**Background**

We rent out measuring cells to factories. Each cell needs a floor-mounted, six-axis industrial robot arm that carries a 3D scanner round a workpiece. Units move to a new customer every few weeks. They are craned, bolted down, run in shifts by people who don't own them, and repaired in our depots. We need 1,000 arms a year.

**Goals**

- Carry 5 kg at the tool face and reach 1,444 mm from the vertical axis to the wrist centre.
- Turn at 120°/s on the three main axes and 280°/s on the three wrist axes.
- Swing at least 150° to each side.
- Return to a scanning pose within 0.1 mm at full reach.
- Hold the load when power fails, and keep the position count while unplugged.
- Let a depot change the wrist within an hour, using hand tools.
- Internal cables last two million full swings.
- Works cost below €15,000, without scanner and cabinet.

**Constraints**

- The scanner weighs 3 kg, measures 285 x 177 x 112 mm without its handle and plugs and has four M5 threads on a 92 mm circle.
- Tool face to ISO 9409-1-40-4-M6.
- Our transport plinth gives the base 750 x 500 mm, connectors included, and takes M16 anchors.
- Depot hoists lift 300 kg, scanner included.
- Our cabinet has six 230 V servo drives and a 24 V supply. It connects to the arm by one power and one signal cable.
- Customers need twelve signal wires and one 8 bar air line at the upper arm.
- Indoor factory air with dust and oil mist. The arm works inside a fence.
- The maker is a mid-sized machine builder with machining, gear cutting, heat treatment, sheet metal, welding, plastics and assembly. Its regular suppliers cover castings, forgings, mouldings, springs, grinding, electronics, motors and bearings.

# The design

**What 5 kg at 1,444 mm asks of each axis**

The shoulder stands 150 mm ahead of the vertical axis. A 600 mm lower arm leaning 70° and an upper arm of 720 mm, raised 120 mm, give 150 + 600 sin 70° + √(720² + 120²) = 1,444 mm.

I estimate 21 kg for the elbow with its motors, 10 kg for the tube, 5 kg for the wrist and 19 kg for the lower arm. With 5 kg on the tool face, full reach tilts the arm on its base with about 500 N m. I allow three times that for an emergency stop. The payload's centre lies about 208 mm from the wrist centre, so the wrist holds 5 x 9.81 x 0.208 = 10 N m.

**Keeping the elbow's motor off the elbow**

A motor and gearbox at the elbow would be the simple layout. But the 5.4 kg motor alone adds 5.4 x 9.81 x 0.564 = 30 N m at the shoulder, and its gear case adds more. I put it beside the shoulder instead, where it turns a 180 mm crank. A 600 mm rod joins the crank to the upper arm's tail.

This parallelogram also splits the load. The rod holds the tube's angle to the floor, so the shoulder carries the upper arm as if it hung at the elbow: (41 x 0.564 + 19 x 0.28) x 9.81 = 280 N m. The crank takes the moment about the elbow, about 110 N m.

The rod's lever shrinks to 180 cos 70° = 62 mm at one end of travel. A 750 N m brake stop there puts 12 kN on the rod. Its spherical roller bearings are rated at 44 kN static.

**Springs before a larger shoulder motor**

A larger motor could carry 280 N m and still accelerate the arm, but it would break the set of three equal drives. Two tension springs run from above the shoulder to the elbow. Each has a rate of 4.2 N/mm, and at 70° it is stretched 157 mm on a lever of 163 mm. Together they give about 215 N m and leave most of the motor's torque for acceleration.

**One gear train, used three times**

Bought precision reducers would have less backlash, but three of them would take a large share of €15,000. The maker cuts gears, so I use two spur stages in oil: 149/11 in module 1, then a 12-tooth pinion in module 2. The output wheel has 111 teeth at shoulder and crank, and 125 at the vertical axis. Motor, pinion shaft and first wheel are the same on all three.

| Axis | Ratio | Motor speed | 3.8 N m motor gives | Rated need |
|---|---|---|---|---|
| 1 | 141 | 2,820 rpm | 536 N m | 300 N m |
| 2 | 125 | 2,510 rpm | 476 N m | 450 N m |
| 3 | 125 | 2,510 rpm | 476 N m | 200 N m |

These torques are before losses. At the shoulder's 700 N m peak, the last mesh carries 700 / 0.111 = 6.3 kN on a 30 mm face, so the gears are case-hardened 16MnCr5 with ground flanks.

Backlash has to be set at assembly. The motors slide to close the first mesh. The slewing bearing slides to close axis 1's last mesh, and pinion shafts of graded tooth thickness close the other two.

**Turning on the base**

Motor 1 rides on the frame, and its pinion shaft walks round a wheel fixed to the base. A motor inside the base would compete with the cables for room. A crossed roller bearing carries everything above. Tilting alone gives 2 x 1,500 / 0.15 = 20 kN, against 76.8 kN static. A pin on the base and a lug under the frame stop the turn at about 172°.

**A light wrist with its motors behind the elbow**

Two 2.1 kg motors in the wrist would add 30 N m about the elbow. Behind the elbow they act as a small counterweight. Belts drive two 10 mm shafts through the tube, then bevel and spur gears in the wrist's cheeks. The ratio is 48/15 x 30/10 x 76/12 = 60.8. Axis 4 reaches the same ratio with a belt and one spur pair.

At 60.8:1, the 0.64 N m motors give 39 N m before losses, against 18 N m rated. One right-angle pair turns the flange, so motor 6 must also follow axis 5.

**Cables that roll instead of twisting**

Leads twisting inside the 192 mm cable tube would see 170° / 0.192 m = 890° per metre, far above what torsion cable allows. So twelve leads and the air hose stand on edge in two flat bands. The bands roll in a U between a drum and the base's round wall. The 8 mm leads bend at a radius of 66 mm, or 8.3 diameters, and their jackets are chosen for 7.5. The upper arm's leads then climb inside the lower arm, with a loose turn for the elbow's movement.

Leads and hose take up 444 mm² of the cable tube's 1,134 mm² bore. Left open, the other 690 mm² would let oil mist down to the circuit board in the base. So the top 20 mm must be filled round them with 690 x 20 = 14 cm³ of soft polyurethane, cast in place once the harness is plugged, and the tube's flange set in sealant. Neither is in the model yet. Nothing rubs there, because leads, tube and frame turn together. To change a lead, the depot has to cut this filling out.

**Iron below the elbow, aluminium above**

At 1,000 a year, sand-casting patterns pay off sooner than dies for cases this large. Base, frame and gear covers are grey iron, where stiffness matters more than mass. Lower arm, crank and rod are ductile iron, because they take shocks. From the elbow outward the housings are A356, since iron would weigh 2.7 times as much where it costs most torque.

Casting asks for draft and for bosses under the screws. Seats that hold a pair of gears at their distance are bored in one set-up. Sheet lids and plates are laser-cut, and most shafts and pins are turned. Motors, bearings, seals, belts, couplings and sockets are bought.

**Putting it together, and taking the wrist off**

The turning gears are meshed in their cover on the bench and closed with the frame, and the base is bolted on from below. The lower arm drops between the gear cases, and each output wheel goes in meshed with its pinion. The upper arm is built complete, hung on two stubs and joined to the rod. The springs go on with the arm near upright, where each pulls only about 120 N.

To remove the wrist, a fitter frees both shaft couplings through one plugged hole under the tube and takes out four screws. Two lifting eyes stand over the shoulder. Their strength, and the pose in which the arm hangs level, have to be worked out before release.

**Check against the brief**

- Payload: open. Axis 2's motor gives 476 N m against 450, and losses in gears, bearings and seals may use up these 6%. They have to be worked out; if they take more, axis 2 needs a larger motor or gentler acceleration. Scanner and adapter weigh 3.7 kg.
- Reach: met, 1,444 mm.
- Speed: met for each axis alone, with at most 2,840 of the motors' 3,000 rpm. Axes 5 and 6 can't both run at 280°/s when their motions add at motor 6, which stops at about 296°/s for the sum. In the same way motor 3 limits the sum of axes 2 and 3 to about 144°/s.
- Swing: met, 170° each way.
- Return within 0.1 mm: missed. On axis 1 the last mesh gives at least 0.01 / 125 x 1,444 = 0.12 mm, and the first brings it to 0.13 mm. The wrist's play comes on top: axis 5's two spur meshes have 0.02 mm each on a 38 mm radius. That moves the payload's centre 0.04 / 38 x 208 = 0.22 mm when the axis stands upright and no weight holds its teeth to one side. Approaching each pose from the same side helps. This is the price of the spur gears. Before release, the last wheels of axes 1 and 4 must be split and sprung to take up their play, which leaves axis 1 with about 0.02 mm from its first mesh, and axis 5 needs a friction ring that keeps its teeth on the side from which they reached the pose. Less face then carries the load on axes 1 and 4, so tooth strength, not shown so far for any axis, has to be worked out for all, and on these two for the narrower face. The ring's torque has to be worked out and its wear tried, and the wrist's other play added up. The model has neither the split wheels nor the ring.
- Holding without power: met by calculation. The main brakes hold 750 N m against 280, the wrist brakes 61 against 10.
- Position count: a lithium cell keeps it. To be tested.
- Wrist change and cable life: to be tested.
- Cost: not costed, which must be done before release. Own spur gears, three shared drives and sand castings serve it.
- Scanner and tool face: met. A turned adapter joins the two patterns, four M6 on 40 mm and four M5 on 92 mm.
- Base: open. It measures 649 x 438 mm over feet and sockets, without the cable plugs. These and their cables' bends have 750 - 649 = 101 mm, and their fit has to be checked; angled plugs would need less. Three 18.5 mm holes take the M16 anchors.
- Mass: met. The specification is 229 kg with scanner. My estimate for the pieces is 246 kg, 7% over it but below 300 kg.
- Cabinet: open. One power and one signal socket are on the base's rear plate, but the buyer has yet to say whether the drives can read the arm's RS-422 link.
- Signals and air: met, with twelve poles and unions for 10 bar. The customer's lines end beside the elbow.
- Dust and oil mist: to be tested. Gear cases and motors are sealed, but the cable tube's top still has to be filled round the leads and the hose.

Known weak spots: axis 4's mesh has fixed centres and 2.3 minutes of arc of play. The shoulder motors lie below the oil level and depend on their shaft seals, whose life under oil has to be tested. Crank, rod and springs are open and need the fence. A buffer hit at full speed must be replaced.

design.py (build123d, millimetres) builds the pieces and their assembly, and ends with product, the parts list, where each made piece names the folder of its shop programs. Its other words: bodies: what moves as one, the first standing still; joins: how the copies of a body hold; joints: a tree, each at 0 in the pose drawn; loops: pins that close a linkage; couples: gears, screws, belts and cables; springs: their two ends; cables: drawn only; order: each copy with the way it comes from, and how far; show: about six seconds of the product at work; stands: false if it is held, hung or bolted down; mounted: what a wall, door or bench holds; yearly: how many are made in a year; spec: the ratings, loads, sizes and flows of such a product; drives: what moves each axis; tools: tool points with their payload. Part 1 of 5:

FILE: design.py
"""Six-axis industrial arm with a parallel rod: 5 kg at 1,444 mm, carrying a 3D scanner. It points to -x; its left side is -y."""

import math
from functools import cache
from typing import NamedTuple

from build123d import *


X, Y, Z = Vector(1, 0, 0), Vector(0, 1, 0), Vector(0, 0, 1)
LEFT, RIGHT = SIDES = (-1, 1)


class Gear(NamedTuple):
    module: float
    teeth: int
    shift: float = 0
    backlash: float = 0.01  # off each finished tooth; a mesh has that of both its gears

    @property
    def radius(self):
        return self.module * self.teeth / 2

    @property
    def tip(self):
        return round(self.module * (self.teeth + 2 + 2 * self.shift), 2)


class Turned(NamedTuple):
    """A round piece along z. Rows are (diameter, z where it ends, note); two diameters make a cone. Notes: ground, teeth, groove, relief, plain (as drilled or drawn), or a thread's pitch."""

    start: float
    outside: list
    inside: list = []


class Holes(NamedTuple):
    """Like holes that open toward way. Steps are (kind, diameter, depth from the mouth); kinds: flat, fit (finely bored), groove, ring (an O-ring's groove in the face), sink, drill, ream, tap."""

    way: Vector
    spots: list
    steps: list
    through: bool = False
    above: float = 0  # metal that the first step clears above the mouth


class Cap(NamedTuple):
    """A cup round a motor's sockets, with its rim on z = 0, where a flat plate closes it. The gland plate lies on entry."""

    outline: list
    height: float
    entry: Plane
    screws: list
    screw_hole: float = 4.5


class Lead(NamedTuple):
    """A lead through axis 1, with its place in the base's clamp (outward, up) and in the cable flange (x, y)."""

    diameter: float
    clamp: tuple
    flange: tuple


class Band(NamedTuple):
    """Leads laced flat, from the lowest up. In the foot of the cable tube they stand in two staggered rows, square to the drum's entry."""

    standoff: float  # from the drum and from the wall
    turn: float  # the angle round axis 1 at which its U lies
    rise: float  # radius of the bend up into the tube
    rows: tuple
    span: tuple  # along the rows, from the first lead to the last
    leads: dict


def circle_of(count, diameter, start=0, centre=(0, 0)):
    return [polar(diameter / 2, start + 360 * k / count, centre) for k in range(count)]


def polar(radius, angle, centre=(0, 0)):
    return centre[0] + radius * math.cos(math.radians(angle)), centre[1] + radius * math.sin(math.radians(angle))


def both_sides(*spots):
    return [(x, side * y) for x, y in spots for side in (SIDES if y else (1,))]


def oblong(length, width, corner, x=0, y=0):
    """An outline is a row of circles (x, y, radius), anticlockwise, joined by tangents. This one is a rounded rectangle."""
    return [(x + u * (length / 2 - corner), y + v * (width / 2 - corner), corner) for u, v in ((1, -1), (1, 1), (-1, 1), (-1, -1))]


def disc(diameter, x=0, y=0):
    return [(x, y, diameter / 2)]


def inset(outline, by):
    return [(x, y, r - by) for x, y, r in outline]


def on(plane, height, spots):
    return [plane.from_local_coords((x, y, height)) for x, y in spots]


def housing_bore(bearing):
    return bearing[1] - (0.02 if bearing[1] > 30 else 0.01)  # N7


def zero_mark(way, spot):
    """Two of these line up at an axis's zero, where its turn counter is set"""
    return Holes(way, [spot], [("drill", 2.5, 0.8)], False, 0.5)


def hub_pattern(angle=0):
    """Six bolts and two dowels."""
    spots = circle_of(8, 50, angle)
    return [spot for k, spot in enumerate(spots) if k % 4], spots[::4]


def belt_centres(teeth):
    """Distance between the two pulleys for a belt of so many teeth."""
    small, large = (n * BELT_PITCH / (2 * math.pi) for n in PULLEY_TEETH)
    centres = teeth * BELT_PITCH / 3
    for _ in range(30):
        lean = math.asin((large - small) / centres)
        centres = (teeth * BELT_PITCH - math.pi * (small + large) - 2 * lean * (large - small)) / (2 * math.cos(lean))
    return centres


TOP, SIDE, END = Plane.XY, Plane.XZ, Plane.YZ

SHOULDER_X, SHOULDER_Z = -150, 475
ARM_LENGTH, ELBOW_OFFSET, TUBE_REACH, FLANGE_REACH = 600, 120, 720, 85
CRANK_RADIUS = 180
LEAN, BEND = 2, 58

# Shop standards
DRAFT, POCKET_DRAFT, LEAD_IN, DRILL_POINT, SPIGOT_PLAY = 1.5, 2, 0.5, 140, 0.1
PITCH = {3: 0.5, 4: 0.7, 5: 0.8, 6: 1, 8: 1.25, 10: 1.5, 12: 1.5, 16: 1.5}  # M12 and M16 are fine threads
PRESSURE_ANGLE = 20
GASKET, GASKET_FITTED = 1, 0.8  # flat rubber is squeezed 20%
RING_GROOVE, RING_DEPTH, KEY_HOLE = 2.5, 1.6, 10  # an O-ring of 2 is squeezed 20%; a hole for a hex key
KEY_DEPTHS = {3: (1.8, 1.4), 4: (2.5, 1.8), 5: (3, 2.3), 6: (3.5, 2.8)}  # DIN 6885: in the shaft, in the hub

# Main gear train, three times; z runs from the output toward the motor
# Each mesh is set to 0.01 at its tightest tooth. The first: by sliding the motor. The last: on axis 1 by sliding the slewing bearing,
# on axes 2 and 3 by picking the pinion shaft, which is finished in steps of 0.01 of tooth thickness.
MAIN_BACKLASH, SETTING_PLAY = 0.005, 0.3
MOTOR_PINION, FIRST_GEAR = Gear(1, 11, 0.4, MAIN_BACKLASH), Gear(1, 149, -0.4, MAIN_BACKLASH)
MAIN_PINION, OUTPUT_GEAR, TURN_GEAR = Gear(2, 12, 0.4, MAIN_BACKLASH), Gear(2, 111, -0.4, MAIN_BACKLASH), Gear(2, 125, -0.4, MAIN_BACKLASH)
FIRST_CENTRES = MOTOR_PINION.radius + FIRST_GEAR.radius
PINION_AT = MAIN_PINION.radius + OUTPUT_GEAR.radius
MOTOR_AT = PINION_AT + FIRST_CENTRES
TRAIN_SLOPE, TURN_LIFT, TURN_ANGLES = 43, 85, (-3, -64)  # motor 1 stands to the left, clear of the rod
TURN_PINION_AT = polar(MAIN_PINION.radius + TURN_GEAR.radius, TURN_ANGLES[0])
TURN_MOTOR_AT = polar(FIRST_CENTRES, TURN_ANGLES[1], TURN_PINION_AT)
TRAIN = {side: Plane((SHOULDER_X, 0, SHOULDER_Z), X.rotate(Axis.Y, TRAIN_SLOPE), Y * side) for side in SIDES}
TURN_TRAIN = TOP.offset(TURN_LIFT)
OUTPUT_BEARING, PINION_BEARING = (80, 110, 20, 16), (17, 40, 13.25, 11)  # 32916, 30203: bore, outside, width, cup width
OUTPUT_CUPS, PINION_CUPS = (97, 187), (100.75, 176.25)
OUTPUT_SEAL, OUTPUT_PLUG, MOTOR_RING, CAP_RING = (80, 100, 10), (68, 8), (86, 2), (106, 2.5)
SHIM = 0.5  # chosen from 0.1 to 1 at assembly, to preload each pair of taper bearings
SHAFT_END, HUB_FACE, BOSS_FACE, CASE_INNER, CASE_FLOOR, BOSS_TOP, SEAM = 78, 82, 84, 96, 104, 113, 147
COVER_CEILING, COVER_FACE, MOTOR_PAD, CAP_SEAT = 169, 177, 184, 197
RIM = (117, 147)
OUTPUT_WHEEL = Turned(SHAFT_END, [(79.98, 96, "ground"), (80.02, RIM[0], "ground"), (OUTPUT_GEAR.tip, RIM[1], "teeth"), (92, 167), (80.02, 188, "ground")], [(28, 98), (68, 188)])
OUTPUT_WEB = [(47, 101, RIM[0], 10), (53, 101, RIM[1], -10)]  # forged recesses: radii, face, depth
(HUB_BOLTS, HUB_DOWELS), HUB_DOWEL_DEPTH = hub_pattern(), 14
HUB_DOWEL = (10, 30, 2, 1.2)  # ISO 8752 as fitted: diameter, length, wall, slot. The pilot centres the hub, and these give to the hardened wheel's holes
OUTPUT_WHEEL_HOLES = {
    "bolts": Holes(-Z, on(TOP, SHAFT_END, HUB_BOLTS), [("drill", 11, 20)], True),
    "dowels": Holes(-Z, on(TOP, SHAFT_END, HUB_DOWELS), [("ream", 10, 20)], True),
}
PINION_TEETH = (114, 148)
PINION_SHAFT = Turned(101.5, [(17.01, PINION_TEETH[0], "ground"), (MAIN_PINION.tip, PINION_TEETH[1], "teeth"), (20.04, 163, "ground"), (17.01, 175.5, "ground")])
PINION_KEY = (6, 14, 20, 155.5)  # width, length, shaft diameter, middle
FIRST_TEETH = (149, 162)
FIRST_WHEEL = Turned(PINION_TEETH[1], [(32, FIRST_TEETH[0]), (FIRST_GEAR.tip, FIRST_TEETH[1], "teeth"), (29, 163)], [(20, 163, "ground")])
FIRST_WHEEL_HOLES = {"windows": Holes(Z, on(TOP, FIRST_TEETH[1], circle_of(8, 102, 22.5)), [("drill", 25, FIRST_TEETH[1] - FIRST_TEETH[0])], True)}

# Servomotors: square, length, flange, pilot, bolt circle, bolt, rotor
MAIN_MOTOR, WRIST_MOTOR = (100, 130, 12, 80, 115, 8, 46), (72, 150, 8, 50, 80, 5, 30)
MAIN_MOTOR_BOLTS, WRIST_MOTOR_BOLTS = circle_of(4, MAIN_MOTOR[4], 45), circle_of(4, WRIST_MOTOR[4], 45)
MOTOR_SEAM, SEAM_GROOVE = 50, (1.2, 0.6)  # the brake's housing, from the back; width and depth of a seam on a bought case
MOTOR_PINION_TEETH, WRIST_MOTOR_SHAFT = (-37, -21), (8, 25)
SOCKET_Y, SOCKET_BLOCK, SOCKET_WINDOW, GLAND_HEIGHT = 13, (20, 14, 22), 48, 14  # two keyed sockets on each motor's back
MAIN_CAP_SCREWS, WRIST_CAP_SCREWS = both_sides((24, 43), (-24, 43)), both_sides((0, 30))
MOTOR_CAP = Cap(oblong(108, 108, 18), 30, Plane((52, 0, GLAND_HEIGHT), -Y, X), MAIN_CAP_SCREWS)  # stands on its bottom, under a lid
ROLL_CAP = Cap(oblong(80, 80, 14), 33, Plane((38, 0, GLAND_HEIGHT), Y, X), WRIST_CAP_SCREWS)  # stands on its rim, on a floor
CAP_WALL, CAP_PLATE, CAP_SCREW_SEAT, CAP_WASHER = 5.5, 2, 28, (4.3, 12, 1.6)
CAP_RISE = CAP_PLATE + 2 * GASKET_FITTED
MOTOR_GASKET, MOTOR_GASKET_HOLES = disc(71), [(0, 0, SOCKET_WINDOW), *((*spot, 4.5) for spot in WRIST_CAP_SCREWS)]
ENTRY_WINDOW, ENTRY_DEPTH, ENTRY_SCREWS = oblong(43, 18, 6), 7, [(side * 28.5, 0) for side in SIDES]  # the harness comes with its gland plates on, and its plugs pass this window
GLAND_PLATE, GLAND_PLATE_THICK = oblong(68, 26, 5), 5
GLAND_PLATE_HOLES = {
    "screws": Holes(Z, on(TOP, GLAND_PLATE_THICK, ENTRY_SCREWS), [("drill", 4.5, GLAND_PLATE_THICK)], True),
    "glands": Holes(Z, [(side * SOCKET_Y, 0, GLAND_PLATE_THICK) for side in SIDES], [("tap", 16, GLAND_PLATE_THICK)], True),
}
GLAND_GASKET_HOLES = [ENTRY_WINDOW, *((*spot, 4.5) for spot in ENTRY_SCREWS)]


def moved(spots, x, y=0):
    return [(u + x, v + y) for u, v in spots]


def cap_holes(cap, *counterbore):
    return {
        "screws": Holes(Z, on(TOP, cap.height, cap.screws), [*(("flat", d, cap.height - CAP_SCREW_SEAT) for d in counterbore), ("drill", cap.screw_hole, cap.height)], True),
        "gland plate": Holes(cap.entry.z_dir, on(cap.entry, 0, ENTRY_SCREWS), [("tap", 4, 8)]),
    }


def cap_plate_holes(cap, *motors):
    return [(*spot, cap.screw_hole) for spot in cap.screws] + [(0, y, SOCKET_WINDOW) for y in motors]


MOTOR_CAP_HOLES = {
    **cap_holes(MOTOR_CAP),
    "sockets": Holes(Z, [(0, 0, MOTOR_CAP.height)], [("flat", SOCKET_WINDOW, CAP_WALL)], True),
    "seal": Holes(Z, [(0, 0, MOTOR_CAP.height)], [("ring", MOTOR_RING[0], RING_DEPTH)]),
}
ROLL_CAP_HOLES = cap_holes(ROLL_CAP, 8)
MOTOR_LID_HOLES, ROLL_FLOOR_HOLES = cap_plate_holes(MOTOR_CAP), cap_plate_holes(ROLL_CAP, 0)

# Axis 1 and base
SLEW_BEARING, SLEW_Z = (90, 210, 25), 160  # bolted crossed roller bearing
SLEW_INNER_BOLTS, SLEW_OUTER_BOLTS = circle_of(12, 112, 15), circle_of(12, 187, 15)
NECK_SEAL, NECK_SEAL_Z, SLEEVE_SEAL, SLEEVE_SEAL_Z = (140, 170, 12), 134, (70, 90, 10), 257
TURN_RIM = tuple(TURN_LIFT + z for z in RIM)
TURN_WHEEL = Turned(181, [(89.98, 185, "ground"), (140, TURN_RIM[0]), (TURN_GEAR.tip, TURN_RIM[1], "teeth"), (70, 268, "ground")], [(56, 268)])
TURN_WEB = [(76, 114, TURN_RIM[0], 9), (42, 114, TURN_RIM[1], -12)]
TURN_WEB_TOP = TURN_RIM[1] + TURN_WEB[1][3]
TURN_WHEEL_HOLES = {
    "bolts": Holes(Z, on(TOP, TURN_WEB_TOP, SLEW_INNER_BOLTS), [("flat", 15, 25), ("drill", 9, 35)], True, 2),
    "access": Holes(Z, on(TOP, TURN_WEB_TOP, SLEW_OUTER_BOLTS), [("drill", 16, 10)], True, 1),  # the slewing bolts are tightened through these, with the pinion in mesh
}
BASE_OUTLINE = [(0, 0, 215), (298, -114, 30), (298, 114, 30)]
BASE_SKIRT, BASE_DECK, BASE_WALL, BASE_REAR = 6, 108, 10, 345
BASE_BOX, BASE_BOX_TOP, BASE_BOX_ROOM = oblong(150, 300, 30, 275), 170, oblong(120, 276, 20, 272)
BASE_NECK, BASE_NECK_Z, BASE_HUB_Z, BASE_CABLE_WAY = 154, 120, 92, 64
NECK_SEAT, SLEW_SPIGOT, SLEW_SPIGOT_TOP, NECK_LEAD_IN = 130.08, SLEW_BEARING[0] - 0.04, SLEW_Z + 4, 1
NECK_SLEEVE = Turned(BASE_NECK_Z, [(NECK_SEAL[0], 149, "ground"), ((NECK_SEAL[0], 133), 159, "ground")], [(130, 159, "ground")])  # the seal's track, with the lead-in of DIN 3760
BASE_RIBS, BASE_RIB, BASE_RIB_Z = 6, 10, 66
BASE_RING, BASE_RING_Z = (132, 166), 64  # a ring rib under the hub joins the inner ends of the six
FRONT_FOOT, REAR_FEET, FOOT_PAD, FOOT_HEIGHT = (-245, 0), both_sides((215, 190)), 58, 40
LID_X, LID_WINDOW, REAR_WINDOW, REAR_SILL = 275, (96, 220), (196, 132), 26
BOTTOM_PLATE, BOTTOM_THICK = [(0, 0, 214), (315, -120, 29), (315, 120, 29)], 2
BOTTOM_BOSS, FRONT_SCREWS = 18, [polar(204, angle) for angle in (160, 120, 80)]
BOTTOM_SCREWS = both_sides(*FRONT_SCREWS, (150, 172), (290, 142), (335, 50))
BASE_EARTH = (165, -75, 80)
LID_SCREWS = moved(both_sides((-55, 0), (55, 0), (-40, 124), (40, 124)), LID_X)
PLATE_Z = 84
PLATE_SCREWS = [(side * 108, PLATE_Z + z) for side in SIDES for z in (-60, 0, 62)]
STOP_RADIUS, TRUNK_Z, TRUNK_CLAMP = 175, 45, (28, 15, 25, 17)
WALL_TANGENT = 75.5  # where the straight side of the base runs into its round front
TRUNK = Rot(0, 0, WALL_TANGENT) * Pos(183, -80, TRUNK_Z)  # the harness in its clamp, along y beside the wall
TRUNK_CLAMP_AT = tuple((TRUNK * Pos(-TRUNK_CLAMP[2], 0, TRUNK_CLAMP[3])).position)
BASE_HOLES = {
    "anchor seats": Holes(Z, on(TOP, FOOT_HEIGHT - 1, [FRONT_FOOT, *REAR_FEET]), [("flat", 32, 0)], False, 2),  # M16 floor bolts
    "front anchor": Holes(-Z, on(TOP, 0, [FRONT_FOOT]), [("drill", 18.5, 39)], True),
    "guide sleeves": Holes(-Z, on(TOP, 0, REAR_FEET), [("fit", 35, 12), ("drill", 18.5, 39)], True),
    "bearing bolts": Holes(-Z, on(TOP, BASE_HUB_Z, SLEW_INNER_BOLTS), [("flat", 16, 0), ("drill", 9, SLEW_Z - BASE_HUB_Z)], True, 3),
    "stop pin": Holes(Z, [(-STOP_RADIUS, 0, BASE_DECK - 1)], [("flat", 26, 0), ("fit", 20, 25)], False, 2),
    "zero 1": zero_mark(Z, (-128, 0, BASE_DECK)),
    "clamp": Holes(-Z, [TRUNK_CLAMP_AT], [("tap", 6, 11)]),
    "earth": Holes(-Z, [BASE_EARTH], [("tap", 6, 11)]),
    "bottom": Holes(-Z, on(TOP, BASE_SKIRT, BOTTOM_SCREWS), [("tap", 5, 12)]),
    "lid": Holes(Z, on(TOP, BASE_BOX_TOP, LID_SCREWS), [("tap", 5, 10)]),
    "plate": Holes(X, on(END, BASE_REAR, PLATE_SCREWS), [("tap", 5, 9)]),
}
STOP_PIN = Turned(0, [(20.05, 25), (19.5, 80)])
SHEET = 3
CONNECTOR_PLATE, BOARD_COVER = oblong(236, 146, 8, 0, PLATE_Z), oblong(128, 268, 14, LID_X)
PLATE_FITTINGS = {"power": (-55, 62, 40), "signal": (5, 62, 25), "user": (62, 48, 16), "air": (62, 82, 16), "release": (-20, 110, 16)}  # y, z, thread
BOARD, BOARD_THICK, BOARD_AT, STANDOFF = (140, 84), 1.6, (LID_X, 32), 16
BOARD_SCREWS = both_sides((65, 37), (-65, 37))
BOARD_PLUGS = {"resolver 1": (-48, -33), "resolver 2": (-28, -33), "resolver 3": (-8, -33), "resolver 4": (12, -33), "resolvers 5 and 6": (40, -33), "supply": (10, 33), "battery": (-45, 33)}
STANDOFFS = [(BOARD_AT[0] + v, BOARD_AT[1] + u) for u, v in BOARD_SCREWS]
CLIP = (26.2, 15, 22.5, 16)  # P-clip: bundle, band, screw from the bundle, bundle over the face
LEAD_CLIP = (13, 15, 16, 9.5)  # squeezes one power lead and one resolver lead
ARM_CLIP = (20, 15, 19.5, 13)  # squeezes the arm's leads and air hose, on each side of the shoulder
TERMINAL_PALM, TERMINAL_BARREL, TERMINAL_REACH = 1.7, 5.5, 18
BATTERY, BATTERY_SCREW, EARTH_STUD = (26.2, 50), (LID_X, -96), (-70, 112)
CONNECTOR_PLATE_HOLES = [(*spot, 5.5) for spot in PLATE_SCREWS] + [(y, z, thread + 0.4) for y, z, thread in PLATE_FITTINGS.values()] + [(*EARTH_STUD, 6.6)]
BOARD_COVER_HOLES = [(*spot, 5.5) for spot in LID_SCREWS] + [(*spot, 3.4) for spot in STANDOFFS] + [(*BATTERY_SCREW, 6.6)]
CONNECTOR_GASKET_HOLES = [(*spot, 5.5) for spot in PLATE_SCREWS] + [oblong(REAR_WINDOW[0], REAR_WINDOW[1] - REAR_SILL, 8, 0, (REAR_WINDOW[1] + REAR_SILL) / 2)]
BOARD_COVER_GASKET_HOLES = [(*spot, 5.5) for spot in LID_SCREWS] + [oblong(*LID_WINDOW, 10, LID_X)]
BOTTOM_PLATE_HOLES = [(*spot, 5.5) for spot in BOTTOM_SCREWS] + [(*spot, FOOT_PAD - 2) for spot in REAR_FEET]
PLATE_X, LID_Z = BASE_REAR + GASKET_FITTED, BASE_BOX_TOP + GASKET_FITTED

# Cable loop of axis 1. Flange, tube and drum turn with the frame. The leads stand on edge in two flat bands,
# which roll in a U between the drum and the base's wall: they bend, and don't twist
LOOP_Z, LOOP_BANDS = BASE_SKIRT + BASE_WALL, (14, 44)  # level with the bottom plate's bosses; thickness and height of the two bands together
LOOP_FLOOR, LOOP_FLOOR_FROM = (87, 202), 50  # half a ring: its radii, the angle where it starts
LOOP_FLOOR_NOTCHES = [(*spot, BOTTOM_BOSS + 3) for spot in both_sides(FRONT_SCREWS[0]) + FRONT_SCREWS[1:]]  # the bosses key it
DRUM, DRUM_WALL, DRUM_LIP, DRUM_SCREW_SEAT, DRUM_TOP = 128, 6, 166, 75, 81
DRUM_Z, DRUM_ROOF = LOOP_Z - DRUM_WALL, DRUM_SCREW_SEAT - 2
DRUM_ENTRY, DRUM_GAP = -20, 50  # the bands come out through the gap, and meet the drum at this angle
DRUM_GAP_OUTLINE = [(*polar(reach, DRUM_ENTRY - 2 - DRUM_GAP / 2), reach * math.sin(math.radians(DRUM_GAP / 2))) for reach in (DRUM / 4, DRUM)]
CABLE_TIE, CABLE_TIE_HEAD, TIE_ANGLES = (4.8, 1.3), (5.6, 7.9, 8), (DRUM_ENTRY + 8, DRUM_ENTRY + 20)
CABLE_TUBE_SIZE, CABLE_TUBE_BORE, CABLE_TUBE_ENDS, CABLE_TUBE_SEAT = 50, 38, (79, 271), 50.3
CABLE_TUBE = Turned(CABLE_TUBE_ENDS[0], [(CABLE_TUBE_SIZE, CABLE_TUBE_ENDS[1])], [(CABLE_TUBE_BORE, CABLE_TUBE_ENDS[1])])
CABLE_TUBE_SCREWS, CABLE_FLANGE_SCREWS = ([polar(radius, angle) for angle in (0, 100, 200)] for radius in (22, 49))  # uneven, so that the drum fits at one angle only
SLEEVE_HOLE, CABLE_FLANGE_SIZE, CABLE_FLANGE_SEAT, CABLE_FLANGE_Z, CABLE_FLANGE_TOP = 76, 112, 116, 264, 275
CABLE_FLANGE = Turned(CABLE_FLANGE_Z - 3, [(SLEEVE_HOLE - 0.2, CABLE_FLANGE_Z), (CABLE_FLANGE_SIZE, CABLE_FLANGE_TOP)], [(72, 269.5), (CABLE_TUBE_SEAT, CABLE_TUBE_ENDS[1]), (CABLE_TUBE_BORE, CABLE_FLANGE_TOP)])
CABLE_TUBE_HOLES = {f"screws {side}": Holes(Z * side, on(TOP, end, CABLE_TUBE_SCREWS), [("tap", 3, 7)]) for side, end in zip(SIDES, CABLE_TUBE_ENDS)}
CABLE_FLANGE_HOLES = {
    "tube": Holes(Z, on(TOP, CABLE_FLANGE_TOP, CABLE_TUBE_SCREWS), [("drill", 3.4, CABLE_FLANGE_TOP - CABLE_TUBE_ENDS[1])], True),
    "frame": Holes(Z, on(TOP, CABLE_FLANGE_TOP, CABLE_FLANGE_SCREWS), [("flat", 8, 5), ("drill", 4.5, CABLE_FLANGE_TOP - CABLE_FLANGE_Z)], True),
}
DRUM_HOLES = {
    "seat": Holes(Z, [(0, 0, DRUM_TOP)], [("fit", CABLE_TUBE_SEAT, DRUM_TOP - CABLE_TUBE.start)]),
    "mouth": Holes(-Z, [(0, 0, DRUM_ROOF)], [("flat", 64, DRUM_SCREW_SEAT - DRUM_ROOF), ("fit", CABLE_TUBE_BORE, CABLE_TUBE.start - DRUM_ROOF)], True, 1),
    "screws": Holes(Z, on(TOP, CABLE_TUBE.start, CABLE_TUBE_SCREWS), [("drill", 3.4, CABLE_TUBE.start - DRUM_SCREW_SEAT)], True),
    "lip": Holes(-Z, on(TOP, DRUM_Z, [polar(DRUM / 2 + LOOP_BANDS[0] - 1.5, angle) for angle in (*TIE_ANGLES, 120, 240)]), [("drill", 8, DRUM_WALL)], True),  # the last two are tooling holes
    **{f"tie {k}": Holes(X.rotate(Axis.Z, angle), on(TOP, LOOP_Z + LOOP_BANDS[1] + 2.5, [polar(DRUM / 2, angle)]), [("drill", 7, 10)], True) for k, angle in enumerate(TIE_ANGLES, 1)},
}

# Frame
CASE = [(0, 0, 142), (MOTOR_AT, 0, 105)]
CASE_WALL, CASE_EDGE, BOLT_BOSS, MAIN_BOSS, PINION_BOSS = 11, 12, 22, 150, 58
CASE_BOLTS = both_sides(*(polar(130, angle) for angle in (160, 120, 82)), (120, 110), polar(93, 78, (MOTOR_AT, 0)), polar(93, 26, (MOTOR_AT, 0)))
CASE_DOWELS = both_sides((70, 120))
GUSSET, GUSSET_FACE = [(-130, 400, 62), (-72, 266, 62), (30, 266, 62)], 138
TURN_CASE = [(-78, 0, 70), (-75, -75, 70), (186, -75, 70), (189, 0, 70), (60, 75, 70), (-75, 75, 70)]
TURN_MOTOR_PAD = [(131, -120, 12), (213, -120, 12), (213, 8, 12), (*TURN_PINION_AT, 30)]
TURN_SEAM, TURN_CEILING, TURN_BOSS_Z, TURN_LOFT_Z, FRAME_DECK = 198, 235, 250, 257, 266
TURN_LOFT = [(-48, 0, 74), (*TURN_MOTOR_AT, 50), (*TURN_PINION_AT, 80), (70, 0, 80)]  # room for the first stage
TURN_BOLTS = [*both_sides((-135, 48), (-110, 122), (-56, 134), (56, 134)), (130, -134), (205, -131), (245, -70), (247, 10), (205, 58), (135, 99)]
TURN_DOWELS = [(168, -134), (172, 78)]
COVER_DOWEL, COVER_DIAMOND = (8, 20), (7.97, 1.6)  # a round dowel locates each cover and a diamond one clocks it: across its lands, their width
SPRING_PIVOT, SPRING_Y, LUG_INNER, LUG_RADIUS, EYE_SCREW_X = 638, 118, 127, 17, 20
LUG = [(SHOULDER_X + x, z, LUG_RADIUS) for x, z in ((-30, 596), (30, 596), (EYE_SCREW_X, SPRING_PIVOT), (-EYE_SCREW_X, SPRING_PIVOT))]
CARRIER_BOLTS = circle_of(6, 130)
BUFFER, STOP_LUG_RADIUS, BUFFER_POST = (25, 10), 106, (34, 28)  # the arm's lugs come down on the buffers at 72 degrees
BUFFER_XS, BUFFER_Y, BUFFER_Z = [SHOULDER_X + side * 101 for side in SIDES], 81, SHOULDER_Z + 9
CLIP_POST, CLIP_POST_AT, CLIP_SLOPE = (10, 45), (-43, 312), 40  # across flats and length; it holds the arm's harness beside the rod's path
PLUG_SEAT = [("flat", 20, 0), ("tap", 12, 12)]
FRAME_HOLES = {
    **{f"{name} {side}": Holes(Y * side, on(TRAIN[side], height, spots), steps, through) for side in SIDES for name, height, spots, steps, through in (
        ("bolts", SEAM, CASE_BOLTS, [("tap", 8, 16)], False),
        ("dowels", SEAM, CASE_DOWELS, [("ream", 8, 10)], False),
        ("output", BOSS_TOP, [(0, 0)], [("fit", housing_bore(OUTPUT_BEARING), BOSS_TOP - OUTPUT_CUPS[0]), ("fit", OUTPUT_SEAL[1], BOSS_TOP - BOSS_FACE)], True),
        ("pinion", BOSS_TOP, [(PINION_AT, 0)], [("fit", housing_bore(PINION_BEARING), BOSS_TOP - PINION_CUPS[0])], False))},
    **{f"spring pin {side}": Holes(Y * side, [(SHOULDER_X, side * SEAM, SPRING_PIVOT)], [("ream", 17, SEAM - LUG_INNER)], True) for side in SIDES},
    **{f"eye {side}": Holes(Y * side, [(SHOULDER_X + u * EYE_SCREW_X, side * SEAM, SPRING_PIVOT) for u in SIDES], [("tap", 8, SEAM - LUG_INNER)], True) for side in SIDES},
    "carrier": Holes(Y, on(TRAIN[RIGHT], BOSS_TOP, CARRIER_BOLTS), [("drill", 7, BOSS_TOP - BOSS_FACE)], True),  # the carrier has no pilot, so that three bearings in line don't strain each other
    "buffers": Holes(Z, on(TOP, BUFFER_Z, both_sides(*((x, BUFFER_Y) for x in BUFFER_XS))), [("tap", 6, 10)]),
    "zero 2": zero_mark(Z, (SHOULDER_X, -110, SHOULDER_Z + CASE[0][2] - 0.4)),
    **{f"tooling {side}": Holes(Y * side, on(TRAIN[side], SEAM, [CASE_BOLTS[k], CASE_BOLTS[9 - k]]), [("drill", 6.6, SEAM - CASE_INNER)], True) for k, side in enumerate(SIDES)},  # two screw holes go through, to hold it on the mill
    "turn bolts": Holes(-Z, on(TOP, TURN_SEAM, TURN_BOLTS), [("tap", 8, 17)]),
    "turn dowels": Holes(-Z, on(TOP, TURN_SEAM, TURN_DOWELS), [("ream", 8, 10)]),
    "sleeve": Holes(-Z, [(0, 0, SLEEVE_SEAL_Z - 11)], [("fit", SLEEVE_SEAL[1], 11), ("flat", SLEEVE_HOLE, 20)], True),
    "cable flange seat": Holes(Z, [(0, 0, CABLE_FLANGE_Z)], [("flat", CABLE_FLANGE_SEAT, 0)], False, 3),
    "cable flange": Holes(Z, on(TOP, CABLE_FLANGE_Z, CABLE_FLANGE_SCREWS), [("tap", 4, 7)]),
    "turn pinion": Holes(-Z, [(*TURN_PINION_AT, TURN_BOSS_Z)], [("fit", housing_bore(PINION_BEARING), TURN_LIFT + PINION_CUPS[1] + SHIM - TURN_BOSS_Z)]),
    "motor": Holes(Z, on(TURN_TRAIN, MOTOR_PAD, [TURN_MOTOR_AT]), [("fit", MAIN_MOTOR[3] + SETTING_PLAY, MOTOR_PAD - COVER_CEILING)], True),
    "motor bolts": Holes(Z, on(TURN_TRAIN, MOTOR_PAD, moved(MAIN_MOTOR_BOLTS, *TURN_MOTOR_AT)), [("tap", 8, 21)]),
    "motor seal": Holes(Z, on(TURN_TRAIN, MOTOR_PAD, [TURN_MOTOR_AT]), [("ring", MOTOR_RING[0], RING_DEPTH)]),
    "filler": Holes(Z, on(TURN_TRAIN, MOTOR_PAD, [(192, 4)]), [("tap", 12, MOTOR_PAD - COVER_CEILING)], True),
    "clips": Holes(Z, on(TOP, FRAME_DECK, both_sides((75, 62))), [("tap", 6, FRAME_DECK - TURN_LOFT_Z)], True),
    "clip post": Holes(-Y, on(SIDE, CASE_FLOOR, [CLIP_POST_AT]), [("tap", 6, CASE_FLOOR - CASE_INNER)], True),
}
SCREW_SEAT, COVER_DRAFT, COVER_EDGE, COVER_BOSS, COVER_BOLT_BOSS = 159, 8, 10, 152, 38
CAP_SCREWS, OIL_PLUGS = circle_of(6, 123, 30), both_sides((-30, 93))  # filler and level
OIL_DRAINS = both_sides(polar(82, 90 - TRAIN_SLOPE, (MOTOR_AT, 0)))  # on either side, one of the two is the case's lowest point
PINION_DOME, PINION_DOME_FACE = 54, 192
GEAR_COVER_HOLES = {
    "bolts": Holes(Z, on(TOP, COVER_FACE, CASE_BOLTS), [("flat", 25, COVER_FACE - SCREW_SEAT), ("drill", 9, COVER_FACE - SEAM)], True, 1),
    "dowels": Holes(-Z, on(TOP, SEAM, CASE_DOWELS), [("ream", 8, 11)]),
    "output": Holes(-Z, [(0, 0, 165)], [("fit", housing_bore(OUTPUT_BEARING), CAP_SEAT - 165)], True),
    "pinion": Holes(-Z, [(PINION_AT, 0, 165)], [("fit", housing_bore(PINION_BEARING), PINION_CUPS[1] + SHIM - 165)]),
    "motor": Holes(Z, [(MOTOR_AT, 0, MOTOR_PAD)], [("fit", MAIN_MOTOR[3] + SETTING_PLAY, MOTOR_PAD - COVER_CEILING)], True),
    "motor bolts": Holes(Z, on(TOP, MOTOR_PAD, moved(MAIN_MOTOR_BOLTS, MOTOR_AT)), [("tap", 8, MOTOR_PAD - COVER_CEILING)], True),
    "motor seal": Holes(Z, [(MOTOR_AT, 0, MOTOR_PAD)], [("ring", MOTOR_RING[0], RING_DEPTH)]),
    "mouth": Holes(Z, [(0, 0, CAP_SEAT)], [("fit", OUTPUT_BEARING[1] + 0.2, 1.5)]),
    "cap": Holes(Z, on(TOP, CAP_SEAT, CAP_SCREWS), [("tap", 5, 11)]),
    "plugs": Holes(Z, on(TOP, COVER_FACE - 1, OIL_PLUGS), PLUG_SEAT, True, 2),
    "drains": Holes(Z, on(TOP, COVER_FACE - 1, OIL_DRAINS), PLUG_SEAT, True, 2),
}
CAP_FACE = 205
CAP_GROOVE = (189.5, 192.8)
BEARING_CAP = Turned(OUTPUT_CUPS[1] + SHIM, [(109.9, CAP_GROOVE[0]), (CAP_RING[0], CAP_GROOVE[1], "groove"), (109.9, CAP_SEAT), (138, CAP_FACE)], [(100, 200), (0, CAP_FACE)])
BEARING_CAP_HOLES = {"screws": Holes(Z, on(TOP, CAP_FACE, CAP_SCREWS), [("sink", 11.2, 0), ("drill", 5.5, 8)], True)}
TURN_COVER_Z, NECK, NECK_Z, TURN_STOP_LUG = 187, 234, 124, (30, 146)
SUMP_DRAIN = (0, -114, 151)  # empties the neck down to its seal
TURN_COVER_HOLES = {
    "slew": Holes(Z, [(0, 0, TURN_SEAM)], [("fit", SLEW_BEARING[1] + SETTING_PLAY, TURN_SEAM - SLEW_Z)]),  # the play sets the backlash
    "seal": Holes(Z, [(0, 0, SLEW_Z)], [("fit", NECK_SEAL[1], SLEW_Z - NECK_SEAL_Z)]),
    "neck": Holes(-Z, [(0, 0, NECK_Z)], [("flat", 146, NECK_SEAL_Z - NECK_Z)], True),
    "slew bolts": Holes(Z, on(TOP, SLEW_Z, SLEW_OUTER_BOLTS), [("tap", 8, 16)]),
    "pinion": Holes(Z, [(*TURN_PINION_AT, TURN_SEAM)], [("fit", housing_bore(PINION_BEARING), TURN_SEAM - TURN_LIFT - PINION_CUPS[0])]),
    "dowels": Holes(Z, on(TOP, TURN_SEAM, TURN_DOWELS), [("ream", 8, TURN_SEAM - TURN_COVER_Z)], True),
    "bolts": Holes(-Z, on(TOP, TURN_COVER_Z + 1, TURN_BOLTS), [("flat", 15, 0), ("drill", 9, 10)], True, 2),
    "zero 1": zero_mark(-X, (-115.2, 0, 137)),
    "drain seat": Holes(-Z, [(*TURN_MOTOR_AT, TURN_COVER_Z + 1)], PLUG_SEAT[:1], False, 2),
    "drain": Holes(Z, [(*TURN_MOTOR_AT, TURN_SEAM)], [("tap", 12, 10)], True),
    "sump plug": Holes(-Y, [SUMP_DRAIN], PLUG_SEAT, False, 3),
    "sump drain": Holes(-Y, [SUMP_DRAIN], [("drill", 9, 31)], True),
}
EYE_THICK, EYE_WIDTHS, EYE_FOOT, EYE_LEG, EYE_BEND, EYE_RADIUS, EYE_HOLE, EYE_CORNER = 6, (64, 46), (-14, 20), 50, 30, 8, 22, 14
SUPPORT_BEARING, SUPPORT_Y = (100, 125, 13), 48  # 61820
SUPPORT_CARRIER = Turned(47, [(100.01, SUPPORT_Y + 13), (107, 72), (146, BOSS_FACE)], [(92, BOSS_FACE)])
SUPPORT_CARRIER_HOLES = {"bolts": Holes(Z, on(TOP, BOSS_FACE, CARRIER_BOLTS), [("tap", 6, 12)], True)}

# Lower arm, about the shoulder axis
ARM_OUTLINE = [(-96, -78, 24), (28, -78, 24), (16, 616, 17), (-24, 616, 17), (-40, 522, 30), (-88, 492, 20)]  # x, z, corner radius
ARM_ROOM = [(-89, -125, 12), (21, -125, 12), (10, 556, 12), (-27, 556, 12), (-34, 517, 20), (-81, 488, 14)]
ARM_HALF, ARM_EDGE, ARM_WALL, ARM_FORK, ARM_FORK_TOP = (60, 51), 14, 6.5, 44, 190
ARM_HUB, ARM_HUB_HALF, ARM_BOSS, ELBOW_BOSS, ELBOW_HALF, STOP_LUG = 168, 62, 112, 64, 54, (28, 92)
ARM_LEDGE, ARM_LEDGE_HALF = [(-87, 476, 4.5), (-72, 468, 6), (-68, 488, 6)], 46  # it stays clear of the elbow's collar through the front buffer's stroke
FRONT_BUFFER_AT, FRONT_BUFFER_WAY, BUFFER_PAD = (-92, 0, 458), -X.rotate(Axis.Y, 19), (28, 12)  # the elbow's collar comes down squarely on this buffer, just past 70 degrees
CABLE_WINDOW = [(8, -16, 11), (10, 0, 11), (8, 16, 11), (-8, 16, 11), (-10, 0, 11), (-8, -16, 11)]
CABLE_WINDOW_AT, ARM_TOOLING = (-60, 0, 505), [(-6, 210), (-6, 380), (-6, 530), (-70, -58)]
ARM_EARTH, ARM_CLIP_AT = [(-75, -18, z) for z in (130, 165)]  # on bosses inside the front wall, reached through the fork
LEANING = Pos(SHOULDER_X, 0, SHOULDER_Z) * Rot(0, -LEAN, 0)
LOWER_ARM_HOLES = {
    "pilot": Holes(-Y, [(0, -HUB_FACE, 0)], [("fit", 80, HUB_FACE - SHAFT_END), ("drill", 25, HUB_FACE - ARM_FORK)], True),
    "bolts": Holes(-Y, on(SIDE, SHAFT_END, hub_pattern(-TRAIN_SLOPE - LEAN)[0]), [("tap", 10, 18)]),
    "dowels": Holes(-Y, on(SIDE, SHAFT_END, hub_pattern(-TRAIN_SLOPE - LEAN)[1]), [("ream", 10, HUB_DOWEL_DEPTH)]),
    "support": Holes(Y, [(0, ARM_HUB_HALF, 0)], [("fit", housing_bore(SUPPORT_BEARING), ARM_HUB_HALF - SUPPORT_Y), ("flat", 119, ARM_HUB_HALF - ARM_FORK)], True),
    **{f"stub {side}": Holes(Y * side, [(0, side * ELBOW_HALF, ARM_LENGTH)], [("fit", 25, 14), ("tap", 16, 40)]) for side in SIDES},
    "zero 2": zero_mark(Z, (0, -84, STOP_LUG_RADIUS + 13)),
    "zero 3": zero_mark(Y, (0, 51.9, 539)),
    "earth": Holes(X, [ARM_EARTH], [("tap", 6, 10)]),
    "clip": Holes(X, [ARM_CLIP_AT], [("tap", 6, 10)]),
    "front buffer": Holes(FRONT_BUFFER_WAY, [FRONT_BUFFER_AT], [("tap", 6, 13)], True),
    "rear buffer": Holes(X, [(19.2, 0, 430)], [("tap", 6, 8)], True),
    **{f"tooling {side}": Holes(Y * side, on(SIDE, -side * ARM_HUB_HALF, ARM_TOOLING), [("drill", 6.6, 24)], True) for side in SIDES},  # to hold it on the mill
}
ELBOW_BEARING, ELBOW_CUP, ELBOW_NUT, ELBOW_SEAL = (25, 47, 15, 11.5), 61, (25, 38, 7, 32), (20, 47, 7)  # 32005, KM5
ELBOW_INNER_SEAL, LIP_GRIP = (25, 35, 4), 1.2  # each bearing is greased for life between its two seals; this one has no spring, and presses by its undersize lip
ELBOW_STUB = Turned(18, [(16, 36, 1.5), (13.6, 40, "groove"), (24.99, 74), (22.6, 77, "groove"), (25, 84, 1.5), (20, 109.8), (15.95, 126.2), (15.2, 127.3, "groove"), (15.95, 130)])
STUB_FLATS = (17, 96, 106)

# Crank and rod
CRANK_WEB, CRANK_WEB_Y, CRANK_HUB = [(0, 0, 48), (CRANK_RADIUS, 0, 24)], (18, 41), 90
CRANK_HOLES = {
    "pilot": Holes(Y, [(0, HUB_FACE, 0)], [("fit", 80, HUB_FACE - SHAFT_END), ("drill", 25, HUB_FACE - CRANK_WEB_Y[0])], True),
    "bolts": Holes(Y, on(SIDE, -SHAFT_END, hub_pattern(-TRAIN_SLOPE)[0]), [("tap", 10, 18)]),
    "dowels": Holes(Y, on(SIDE, -SHAFT_END, hub_pattern(-TRAIN_SLOPE)[1]), [("ream", 10, HUB_DOWEL_DEPTH)]),
    "pin": Holes(-Y, [(CRANK_RADIUS, CRANK_WEB_Y[0], 0)], [("ream", 22, CRANK_WEB_Y[1] - CRANK_WEB_Y[0])], True),
}
ROD_BEARING = (25, 52, 23)  # BS2-2205, spherical rollers
ROD_WIDTH, ROD_HALF, ROD_EYE, ROD_EYE_HALF, ROD_FLUTE, ROD_WEB = 40, 12, 64, 16, 20, 5
ROD_HOLES = {
    "eyes": Holes(-Y, [(0, -ROD_EYE_HALF, z) for z in (0, ARM_LENGTH)], [("fit", housing_bore(ROD_BEARING), 2.35), ("groove", 55, 4.5), ("fit", housing_bore(ROD_BEARING), 27.5)]),
    "shoulders": Holes(Y, [(0, ROD_EYE_HALF, z) for z in (0, ARM_LENGTH)], [("flat", 47, 4.5)], True),
    "tooling": Holes(-Y, [(0, -ROD_WEB, z) for z in (70, ARM_LENGTH - 70)], [("drill", 6.6, 2 * ROD_WEB)], True),  # to hold it on the mill
}
CRANK_PIN = Turned(-15.5, [(25.01, -12.8), (23.9, -11.5, "groove"), (25.01, 11.5), (30, CRANK_WEB_Y[0]), (22.05, 40)])
CHEEK_Y, EAR_FACE = (56, 80), 92
TAIL_PIN = Turned(-CHEEK_Y[1], [(30.05, -CHEEK_Y[0]), (29.5, -11.5, "relief"), (25.01, 11.5), (24.95, 68)])
TAIL_PIN_HOLES = {"screw": Holes(Z, [(0, 0, 68)], [("tap", 8, 20)])}
TAIL_SLEEVE = Turned(11.5, [(29.5, 52), (29.96, 76)], [(25, 70), (9, 76, "plain")])

# Balancing springs
SPRING_OUTER, SPRING_WIRE, SPRING_COILS, SPRING_FREE = 48, 6, 42, 338
HOOK_GAP = (-4.8, 1.7)  # the loop goes in sideways, and drops behind a lip
FOOT_HOOK, HEAD_HOOK = 50, 20  # from each pivot to where the spring's loop hangs
LINK_WIDTH, LINK_THICK, LINK_TONGUE, SPRING_BUSH, GUIDE_SEAT = 30, 15, 32, (16, 20, 16), 15
ELBOW = (LEANING * Pos(0, 0, ARM_LENGTH)).position
SPRING_LINE = ELBOW - Vector(SHOULDER_X, 0, SPRING_PIVOT)
SPRING_FITTED = SPRING_LINE.length - FOOT_HOOK - HEAD_HOOK
GUIDE_TUBE, GUIDE_ROD = Turned(0, [(12.04, GUIDE_SEAT), (14, 290)], [(10, 290, "plain")]), Turned(0, [(8.03, GUIDE_SEAT), (9, 305)])


def link_outline(hook):
    return [(0, 0, LINK_WIDTH / 2), *((hook + LINK_TONGUE - 3, side * 6, 3) for side in SIDES)]


def link_holes(hook, guide):
    return {
        "bush": Holes(Z, [(0, 0, LINK_THICK)], [("ream", SPRING_BUSH[1], LINK_THICK)], True),
        "hook": Holes(Z, [(hook, 0, LINK_THICK)], [("drill", 9.5, LINK_THICK)], True),
        "guide": Holes(X, [(hook + LINK_TONGUE, 0, LINK_THICK / 2)], [("ream", round(guide.outside[0][0]), GUIDE_SEAT)]),
    }

FOOT_LINK_HOLES, HEAD_LINK_HOLES = link_holes(FOOT_HOOK, GUIDE_ROD), link_holes(HEAD_HOOK, GUIDE_TUBE)
SPRING_PIN = Turned(106, [(15.95, 108.7), (15.2, 109.8, "groove"), (15.95, LUG_INNER), (17.04, SEAM)])

# Elbow housing and axis 4, about the tube's axis over the elbow
BELT_PITCH, BELT_WIDTH, PULLEY_TEETH, ROLL_BELT, WRIST_BELT = 3, 9, (15, 48), 100, 66  # HTD 3M
PULLEY_HUB, PULLEY_LENGTH, PULLEY_GAP = 7, 19, 4
BELT_MIDDLE = (PULLEY_HUB + PULLEY_LENGTH) / 2
ROLL_BACKLASH = 0.03  # this mesh has fixed centres and is not set at assembly
ROLL_PINION_GEAR, ROLL_GEAR, ROLL_PINION_ANGLE = Gear(0.8, 12, 0.3, ROLL_BACKLASH), Gear(0.8, 228, -0.3, ROLL_BACKLASH), 45
ROLL_PINION_AT = polar(ROLL_PINION_GEAR.radius + ROLL_GEAR.radius, ROLL_PINION_ANGLE)
ROLL_BELT_ANGLE, BELT_WINDOW, ROLL_KEY_WAY = -53, (47, 7), Vector(0, *polar(1, ROLL_PINION_ANGLE))
ROLL_MOTOR_AT, ROLL_MOTOR_X, ROLL_PAD_Y = polar(belt_centres(ROLL_BELT), ROLL_BELT_ANGLE, ROLL_PINION_AT), -36, 84
BARREL, BARREL_ROOM, COLLAR, COLLAR_X, ROLL_CASE_X, ROLL_SEAM, ROLL_COVER_FACE = 134, 116, 141, (-170, -148), -10, 44, 76
ROLL_CASE = [(0, 0, 112), (*ROLL_PINION_AT, 34)]
BELT_CASE, BELT_CASE_X = [(0, 0, 64), *oblong(80, 80, 14, *ROLL_MOTOR_AT)[:2], (*ROLL_PINION_AT, 33), (0, 76, 27)], (-41, 4)
BELT_CASE_STEP, BELT_CASE_SEAM, BARREL_BOSS, BARREL_BOSS_FACE = 1.5, -26.5, disc(24, -18, 38), 72
BELT_ROOM, BELT_ROOM_X = [(*ROLL_MOTOR_AT, 27), (*ROLL_PINION_AT, 26.5)], (-28, -8)
ROLL_POCKETS, ROLL_POCKET_RADII = [(78, 226, 0), (-46, 12, 6)], (75, 97)  # from and to in degrees, floor
CHEEK = {side: [(front, -40, 16), (0, -ELBOW_OFFSET, 58), (14, -40, 22)] for side, front in ((LEFT, -108), (RIGHT, -44))}
TAIL = [(10, -138, 32), (128, -142, 36), (CRANK_RADIUS, -ELBOW_OFFSET, 23)]
EAR, ELBOW_ROOM = 100, 76
TUBE_BEARING, TUBE_BEARINGS_X, TUBE_THREAD, TUBE_NUT_FACE = SUPPORT_BEARING, (-163, 12), (100, 2), 43  # 61820
TUBE_NUT = Turned(TUBE_BEARINGS_X[1] + TUBE_BEARING[2], [(107, 28), (124, TUBE_NUT_FACE)], [(TUBE_THREAD[0], TUBE_NUT_FACE, "plain")])  # its nose bears on the inner ring alone
TUBE_NUT_HOLES = {"pin spanner": Holes(Z, on(TOP, TUBE_NUT_FACE, circle_of(6, 112)), [("drill", 6, 8)])}
ROLL_SCREWS = [polar(104.5, angle) for angle in (20, 70, 110, 150, 190, 227, 313, 345)]
CARTRIDGE_X, SHAFT_BEARING, CARTRIDGE_SEAL = -6, (10, 26, 8), (10, 22, 7)  # 6000
HOSE_CLIP_AT, HARNESS_CLIP_AT = (14, -114, -24), (148, CHEEK_Y[1], -117)
BRACKET_Y, BRACKET_SCREWS = ROLL_MOTOR_AT[0] + 40, [(-18, -29), (-18, 3)]
ELBOW_HOUSING_HOLES = {
    "front bearing": Holes(-X, [(COLLAR_X[0], 0, 0)], [("fit", housing_bore(TUBE_BEARING), 20)]),
    "rear bearing": Holes(X, [(ROLL_SEAM, 0, 0)], [("flat", 134, 19), ("fit", housing_bore(TUBE_BEARING), 32)]),
    "cartridge": Holes(X, on(END, ROLL_SEAM, [ROLL_PINION_AT]), [("flat", 54, 4), ("fit", 50, ROLL_SEAM - BELT_ROOM_X[1])], True),
    "cover": Holes(X, on(END, ROLL_SEAM, ROLL_SCREWS), [("tap", 5, 14)]),
    "motor": Holes(-X, on(END, ROLL_MOTOR_X, [ROLL_MOTOR_AT]), [("flat", WRIST_MOTOR[3] + 2, 8)], True),  # on its M4 screws each wrist motor slides 0.75 either way, to tighten its belt
    "motor bolts": Holes(-X, on(END, ROLL_MOTOR_X, moved(WRIST_MOTOR_BOLTS, *ROLL_MOTOR_AT)), [("tap", 4, 11)]),
    **{f"ear {side}": Holes(Y * side, [(0, side * EAR_FACE, -ELBOW_OFFSET)], [("fit", housing_bore(ELBOW_BEARING), EAR_FACE - ELBOW_CUP), ("fit", ELBOW_INNER_SEAL[1], EAR_FACE - CHEEK_Y[0])], True) for side in SIDES},
    "tail": Holes(-Y, [(CRANK_RADIUS, -CHEEK_Y[1], -ELBOW_OFFSET)], [("fit", 30, CHEEK_Y[1] - CHEEK_Y[0])], True),
    "tail sleeve": Holes(Y, [(CRANK_RADIUS, CHEEK_Y[1], -ELBOW_OFFSET)], [("fit", 30, CHEEK_Y[1] - CHEEK_Y[0])], True),
    "hose clip": Holes(-Y, [HOSE_CLIP_AT], [("tap", 6, 10)]),
    "harness clip": Holes(Y, [HARNESS_CLIP_AT], [("tap", 6, 12)]),
    "bracket": Holes(Y, on(SIDE, -BRACKET_Y, BRACKET_SCREWS), [("tap", 5, 9)]),
    "belt window": Holes(X, on(END, BELT_ROOM_X[0], [ROLL_PINION_AT]), [("flat", BELT_WINDOW[0], BELT_ROOM_X[0] - BELT_CASE_X[0])], True),  # with the motor off, pulley and belt are changed through these two
    "key hole": Holes(ROLL_KEY_WAY, [Vector(BELT_ROOM_X[1] - KEY_HOLE / 2 - 0.3, *ROLL_PINION_AT) + ROLL_KEY_WAY * 33.2], [("drill", KEY_HOLE, 9)], True, 0.5),
    "zero 3": zero_mark(-Z, (0, 62, -ELBOW_OFFSET - 57.2)),
    "zero 4": zero_mark(Z, (COLLAR_X[0] + 4, 0, COLLAR / 2)),
    "equipment": Holes(Z, [(x, 0, BARREL / 2) for x in (-125, -70)], [("tap", 8, 10)], True),
}
SERVICE_FITTINGS = [(30, -13), (62, -13)]
SERVICE_BRACKET = oblong(110, 48, 8, 26, -13)
SERVICE_BRACKET_HOLES = [(*spot, 5.5) for spot in BRACKET_SCREWS] + [(*spot, 16.4) for spot in SERVICE_FITTINGS]
ROLL_TEETH, ROLL_HUB_FACE, ROLL_SEAL = (46, 58), 79, (120, 140, 12)
ROLL_WHEEL = Turned(ROLL_TEETH[0], [(ROLL_GEAR.tip, ROLL_TEETH[1], "teeth"), (120, ROLL_HUB_FACE)], [(98, ROLL_TEETH[0] + 2), (96, ROLL_HUB_FACE)])
ROLL_HUB_SCREWS, ROLL_STOP = circle_of(6, 108), (0, 82)
ROLL_WHEEL_PIN, ROLL_WHEEL_SLOT = (6, 8), 52  # a dowel in the tube clocks the wheel by a slot, which reaches so far from the axis
ROLL_WHEEL_HOLES = {
    "hub": Holes(Z, on(TOP, ROLL_HUB_FACE, ROLL_HUB_SCREWS), [("tap", 5, 10)]),
    "stop": Holes(-Z, on(TOP, ROLL_TEETH[0], [ROLL_STOP]), [("ream", 8, 12)], True),
    "windows": Holes(-Z, on(TOP, ROLL_TEETH[0], circle_of(12, 148, 15)), [("drill", 20, 12)], True),
}
ROLL_PINION_TEETH, ROLL_PINION_COLLAR = (45.5, 60), 37
ROLL_PINION = Turned(-25, [(9.98, CARTRIDGE_X, "ground"), (10.01, ROLL_PINION_COLLAR, "ground"), (ROLL_PINION_GEAR.tip, 39), (7.8, ROLL_PINION_TEETH[0], "groove"), (ROLL_PINION_GEAR.tip, ROLL_PINION_TEETH[1], "teeth")])
CARTRIDGE_RING, CARTRIDGE_GROOVE = (47, 2), (18, 20.8)
CARTRIDGE = Turned(CARTRIDGE_X, [(49.97, CARTRIDGE_GROOVE[0]), (CARTRIDGE_RING[0], CARTRIDGE_GROOVE[1], "groove"), (49.97, 40), (53.5, ROLL_SEAM)], [(housing_bore(SHAFT_BEARING), 2), (22, ROLL_PINION_COLLAR - SHAFT_BEARING[2]), (housing_bore(SHAFT_BEARING), ROLL_SEAM)])
ROLL_COVER_ROOM, ROLL_COVER_CEILING, ROLL_STOP_LUGS = 192, 69, [polar(88, 270 + side * 18) for side in SIDES]
ROLL_PLUG = (0, -86)
ROLL_COVER_HOLES = {
    "screws": Holes(Z, on(TOP, ROLL_COVER_FACE, ROLL_SCREWS), [("flat", 12, 4), ("drill", 5.5, 32)], True, 1),
    "plug": Holes(Z, on(TOP, ROLL_COVER_FACE - 1.5, [ROLL_PLUG]), [PLUG_SEAT[0], ("tap", 12, 13.5)], True, 2),
    "seal": Holes(Z, [(0, 0, ROLL_COVER_FACE)], [("fit", ROLL_SEAL[1], 12), ("flat", 130, 15)], True),
}
WRIST_JOINT, WRIST_SPIGOT, WRIST_DIAMETER, WRIST_SCREW_X = 135, (91, 153), 99, 144
ARM_TUBE = Turned(WRIST_JOINT - TUBE_REACH, [(WRIST_DIAMETER, -560), ((WRIST_DIAMETER, 107), -180), (107, -163), (100.01, -148), (99.5, 10, "relief"), (100.01, 24), (97, 28, "groove"), (TUBE_THREAD[0], 46, TUBE_THREAD[1]), (96.1, 58), (95.94, 73)], [(WRIST_SPIGOT[0], -565), (90, 73, "plain")])
WRIST_SCREW_WAYS = [Vector(0, *polar(1, angle)) for angle in (45, 135, 225, 315)]
ARM_TUBE_HOLES = {f"wrist {k}": Holes(way, [Z * (WRIST_SCREW_X - TUBE_REACH) + way * (WRIST_DIAMETER / 2)], [("sink", 11.2, 0), ("drill", 5.5, 5)], True) for k, way in enumerate(map(END.to_local_coords, WRIST_SCREW_WAYS))}
ARM_TUBE_HOLES["zero 4"] = zero_mark(Y, (0, 53.5, COLLAR_X[0] - 4))
ARM_TUBE_HOLES["wheel pin"] = Holes(Y, [(0, 48, 67)], [("ream", ROLL_WHEEL_PIN[0], 3.2)], True)  # pin and teeth engage before the wheel reaches its tight seat

# Drive of axes 5 and 6, which turns with the tube
SHAFT_Y = 26
WRIST_MOTOR_Z = math.sqrt(belt_centres(WRIST_BELT) ** 2 - SHAFT_Y**2)
DRIVE_CASE = [(0, 0, 65), (26, 68, 13), (-26, 68, 13), (0, 0, 65), (-26, -68, 13), (26, -68, 13)]
SHAFT_PLATE_SPIGOT, SHAFT_PLATE_FACE, BELT_HOUSING_CEILING, BELT_HOUSING_FACE = 95.9, 90, 112, 120
BELT_HOUSING_SCREWS = both_sides((50, 28), (-50, 28))
BELT_HOUSING_BOSSES = BELT_HOUSING_SCREWS + both_sides((29, 71), (-29, 71))
SHAFT_PLATE_HOLES = {
    "hub": Holes(Z, on(TOP, SHAFT_PLATE_FACE, ROLL_HUB_SCREWS), [("flat", 10, 6), ("drill", 5.5, 11)], True),
    "bearings": Holes(Z, [(side * SHAFT_Y, 0, SHAFT_PLATE_FACE) for side in SIDES], [("fit", housing_bore(SHAFT_BEARING), 8), ("drill", 22, 15)], True),
    "housing": Holes(Z, on(TOP, SHAFT_PLATE_FACE, BELT_HOUSING_SCREWS), [("tap", 5, 11)], True),
}
BELT_HOUSING_HOLES = {
    "motors": Holes(Z, [(0, side * WRIST_MOTOR_Z, BELT_HOUSING_FACE) for side in SIDES], [("flat", WRIST_MOTOR[3] + 2, 8)], True),
    "motor bolts": Holes(Z, on(TOP, BELT_HOUSING_FACE, [spot for side in SIDES for spot in moved(WRIST_MOTOR_BOLTS, 0, side * WRIST_MOTOR_Z)]), [("tap", 4, 10)]),
    "screws": Holes(Z, on(TOP, BELT_HOUSING_FACE, BELT_HOUSING_SCREWS), [("drill", 5.5, 30)], True),
}
TWIN_CAP = Cap(oblong(84, 172, 22), 41, Plane((0, 6, 41), X, Z), [(y, side * WRIST_MOTOR_Z) for side in SIDES for _, y in WRIST_CAP_SCREWS], 6)  # its screw holes leave each motor 1 either way
TWIN_CAP_HOLES, TWIN_FLOOR_HOLES = cap_holes(TWIN_CAP, 14), cap_plate_holes(TWIN_CAP, -WRIST_MOTOR_Z, WRIST_MOTOR_Z)
DRIVE_SHAFT, COUPLING, COUPLING_X = (10, 656), (10, 22, 30), 172.5
SHAFT_FLAT, DRIVE_SHAFT_FLATS, BEVEL_PINION_FLAT = 0.5, [(3, 13), (637.5, 647.5)], (63, 73)  # under each set screw
ROLL_PINION_FLAT = (ROLL_PINION.start - 1, -6.5)  # open to the end: the pulley goes on with its screw in it
ARM_TUBE_HOLES["key hole"] = Holes(-Y, [(0, -49.6, COUPLING_X - 8 - TUBE_REACH)], [("drill", KEY_HOLE, 6)], True, 0.5)  # frees both couplings, so that the wrist comes off alone

# Wrist, about its centre
# Each mesh is set to 0.02: the idlers are picked by tooth thickness, and the bevels are lapped in pairs and shimmed.
BEVEL_SHIM = 0.3  # chosen from 0.1 to 0.5 at assembly
WRIST_PINION_GEAR, IDLER_GEAR, WRIST_GEAR = Gear(1, 12, 0.3), Gear(1, 52, -0.3), Gear(1, 76, 0.3)
BEVEL_PINION_GEAR, BEVEL_GEAR, MITRE_GEAR = Gear(1.5, 10, 0.3), Gear(1.5, 30, -0.3), Gear(1.5, 20)
BEVEL_ROOT = 1.5  # least width of a gap's floor at the heel
IDLER_X = WRIST_GEAR.radius + IDLER_GEAR.radius
CROSS_X = IDLER_X + IDLER_GEAR.radius + WRIST_PINION_GEAR.radius
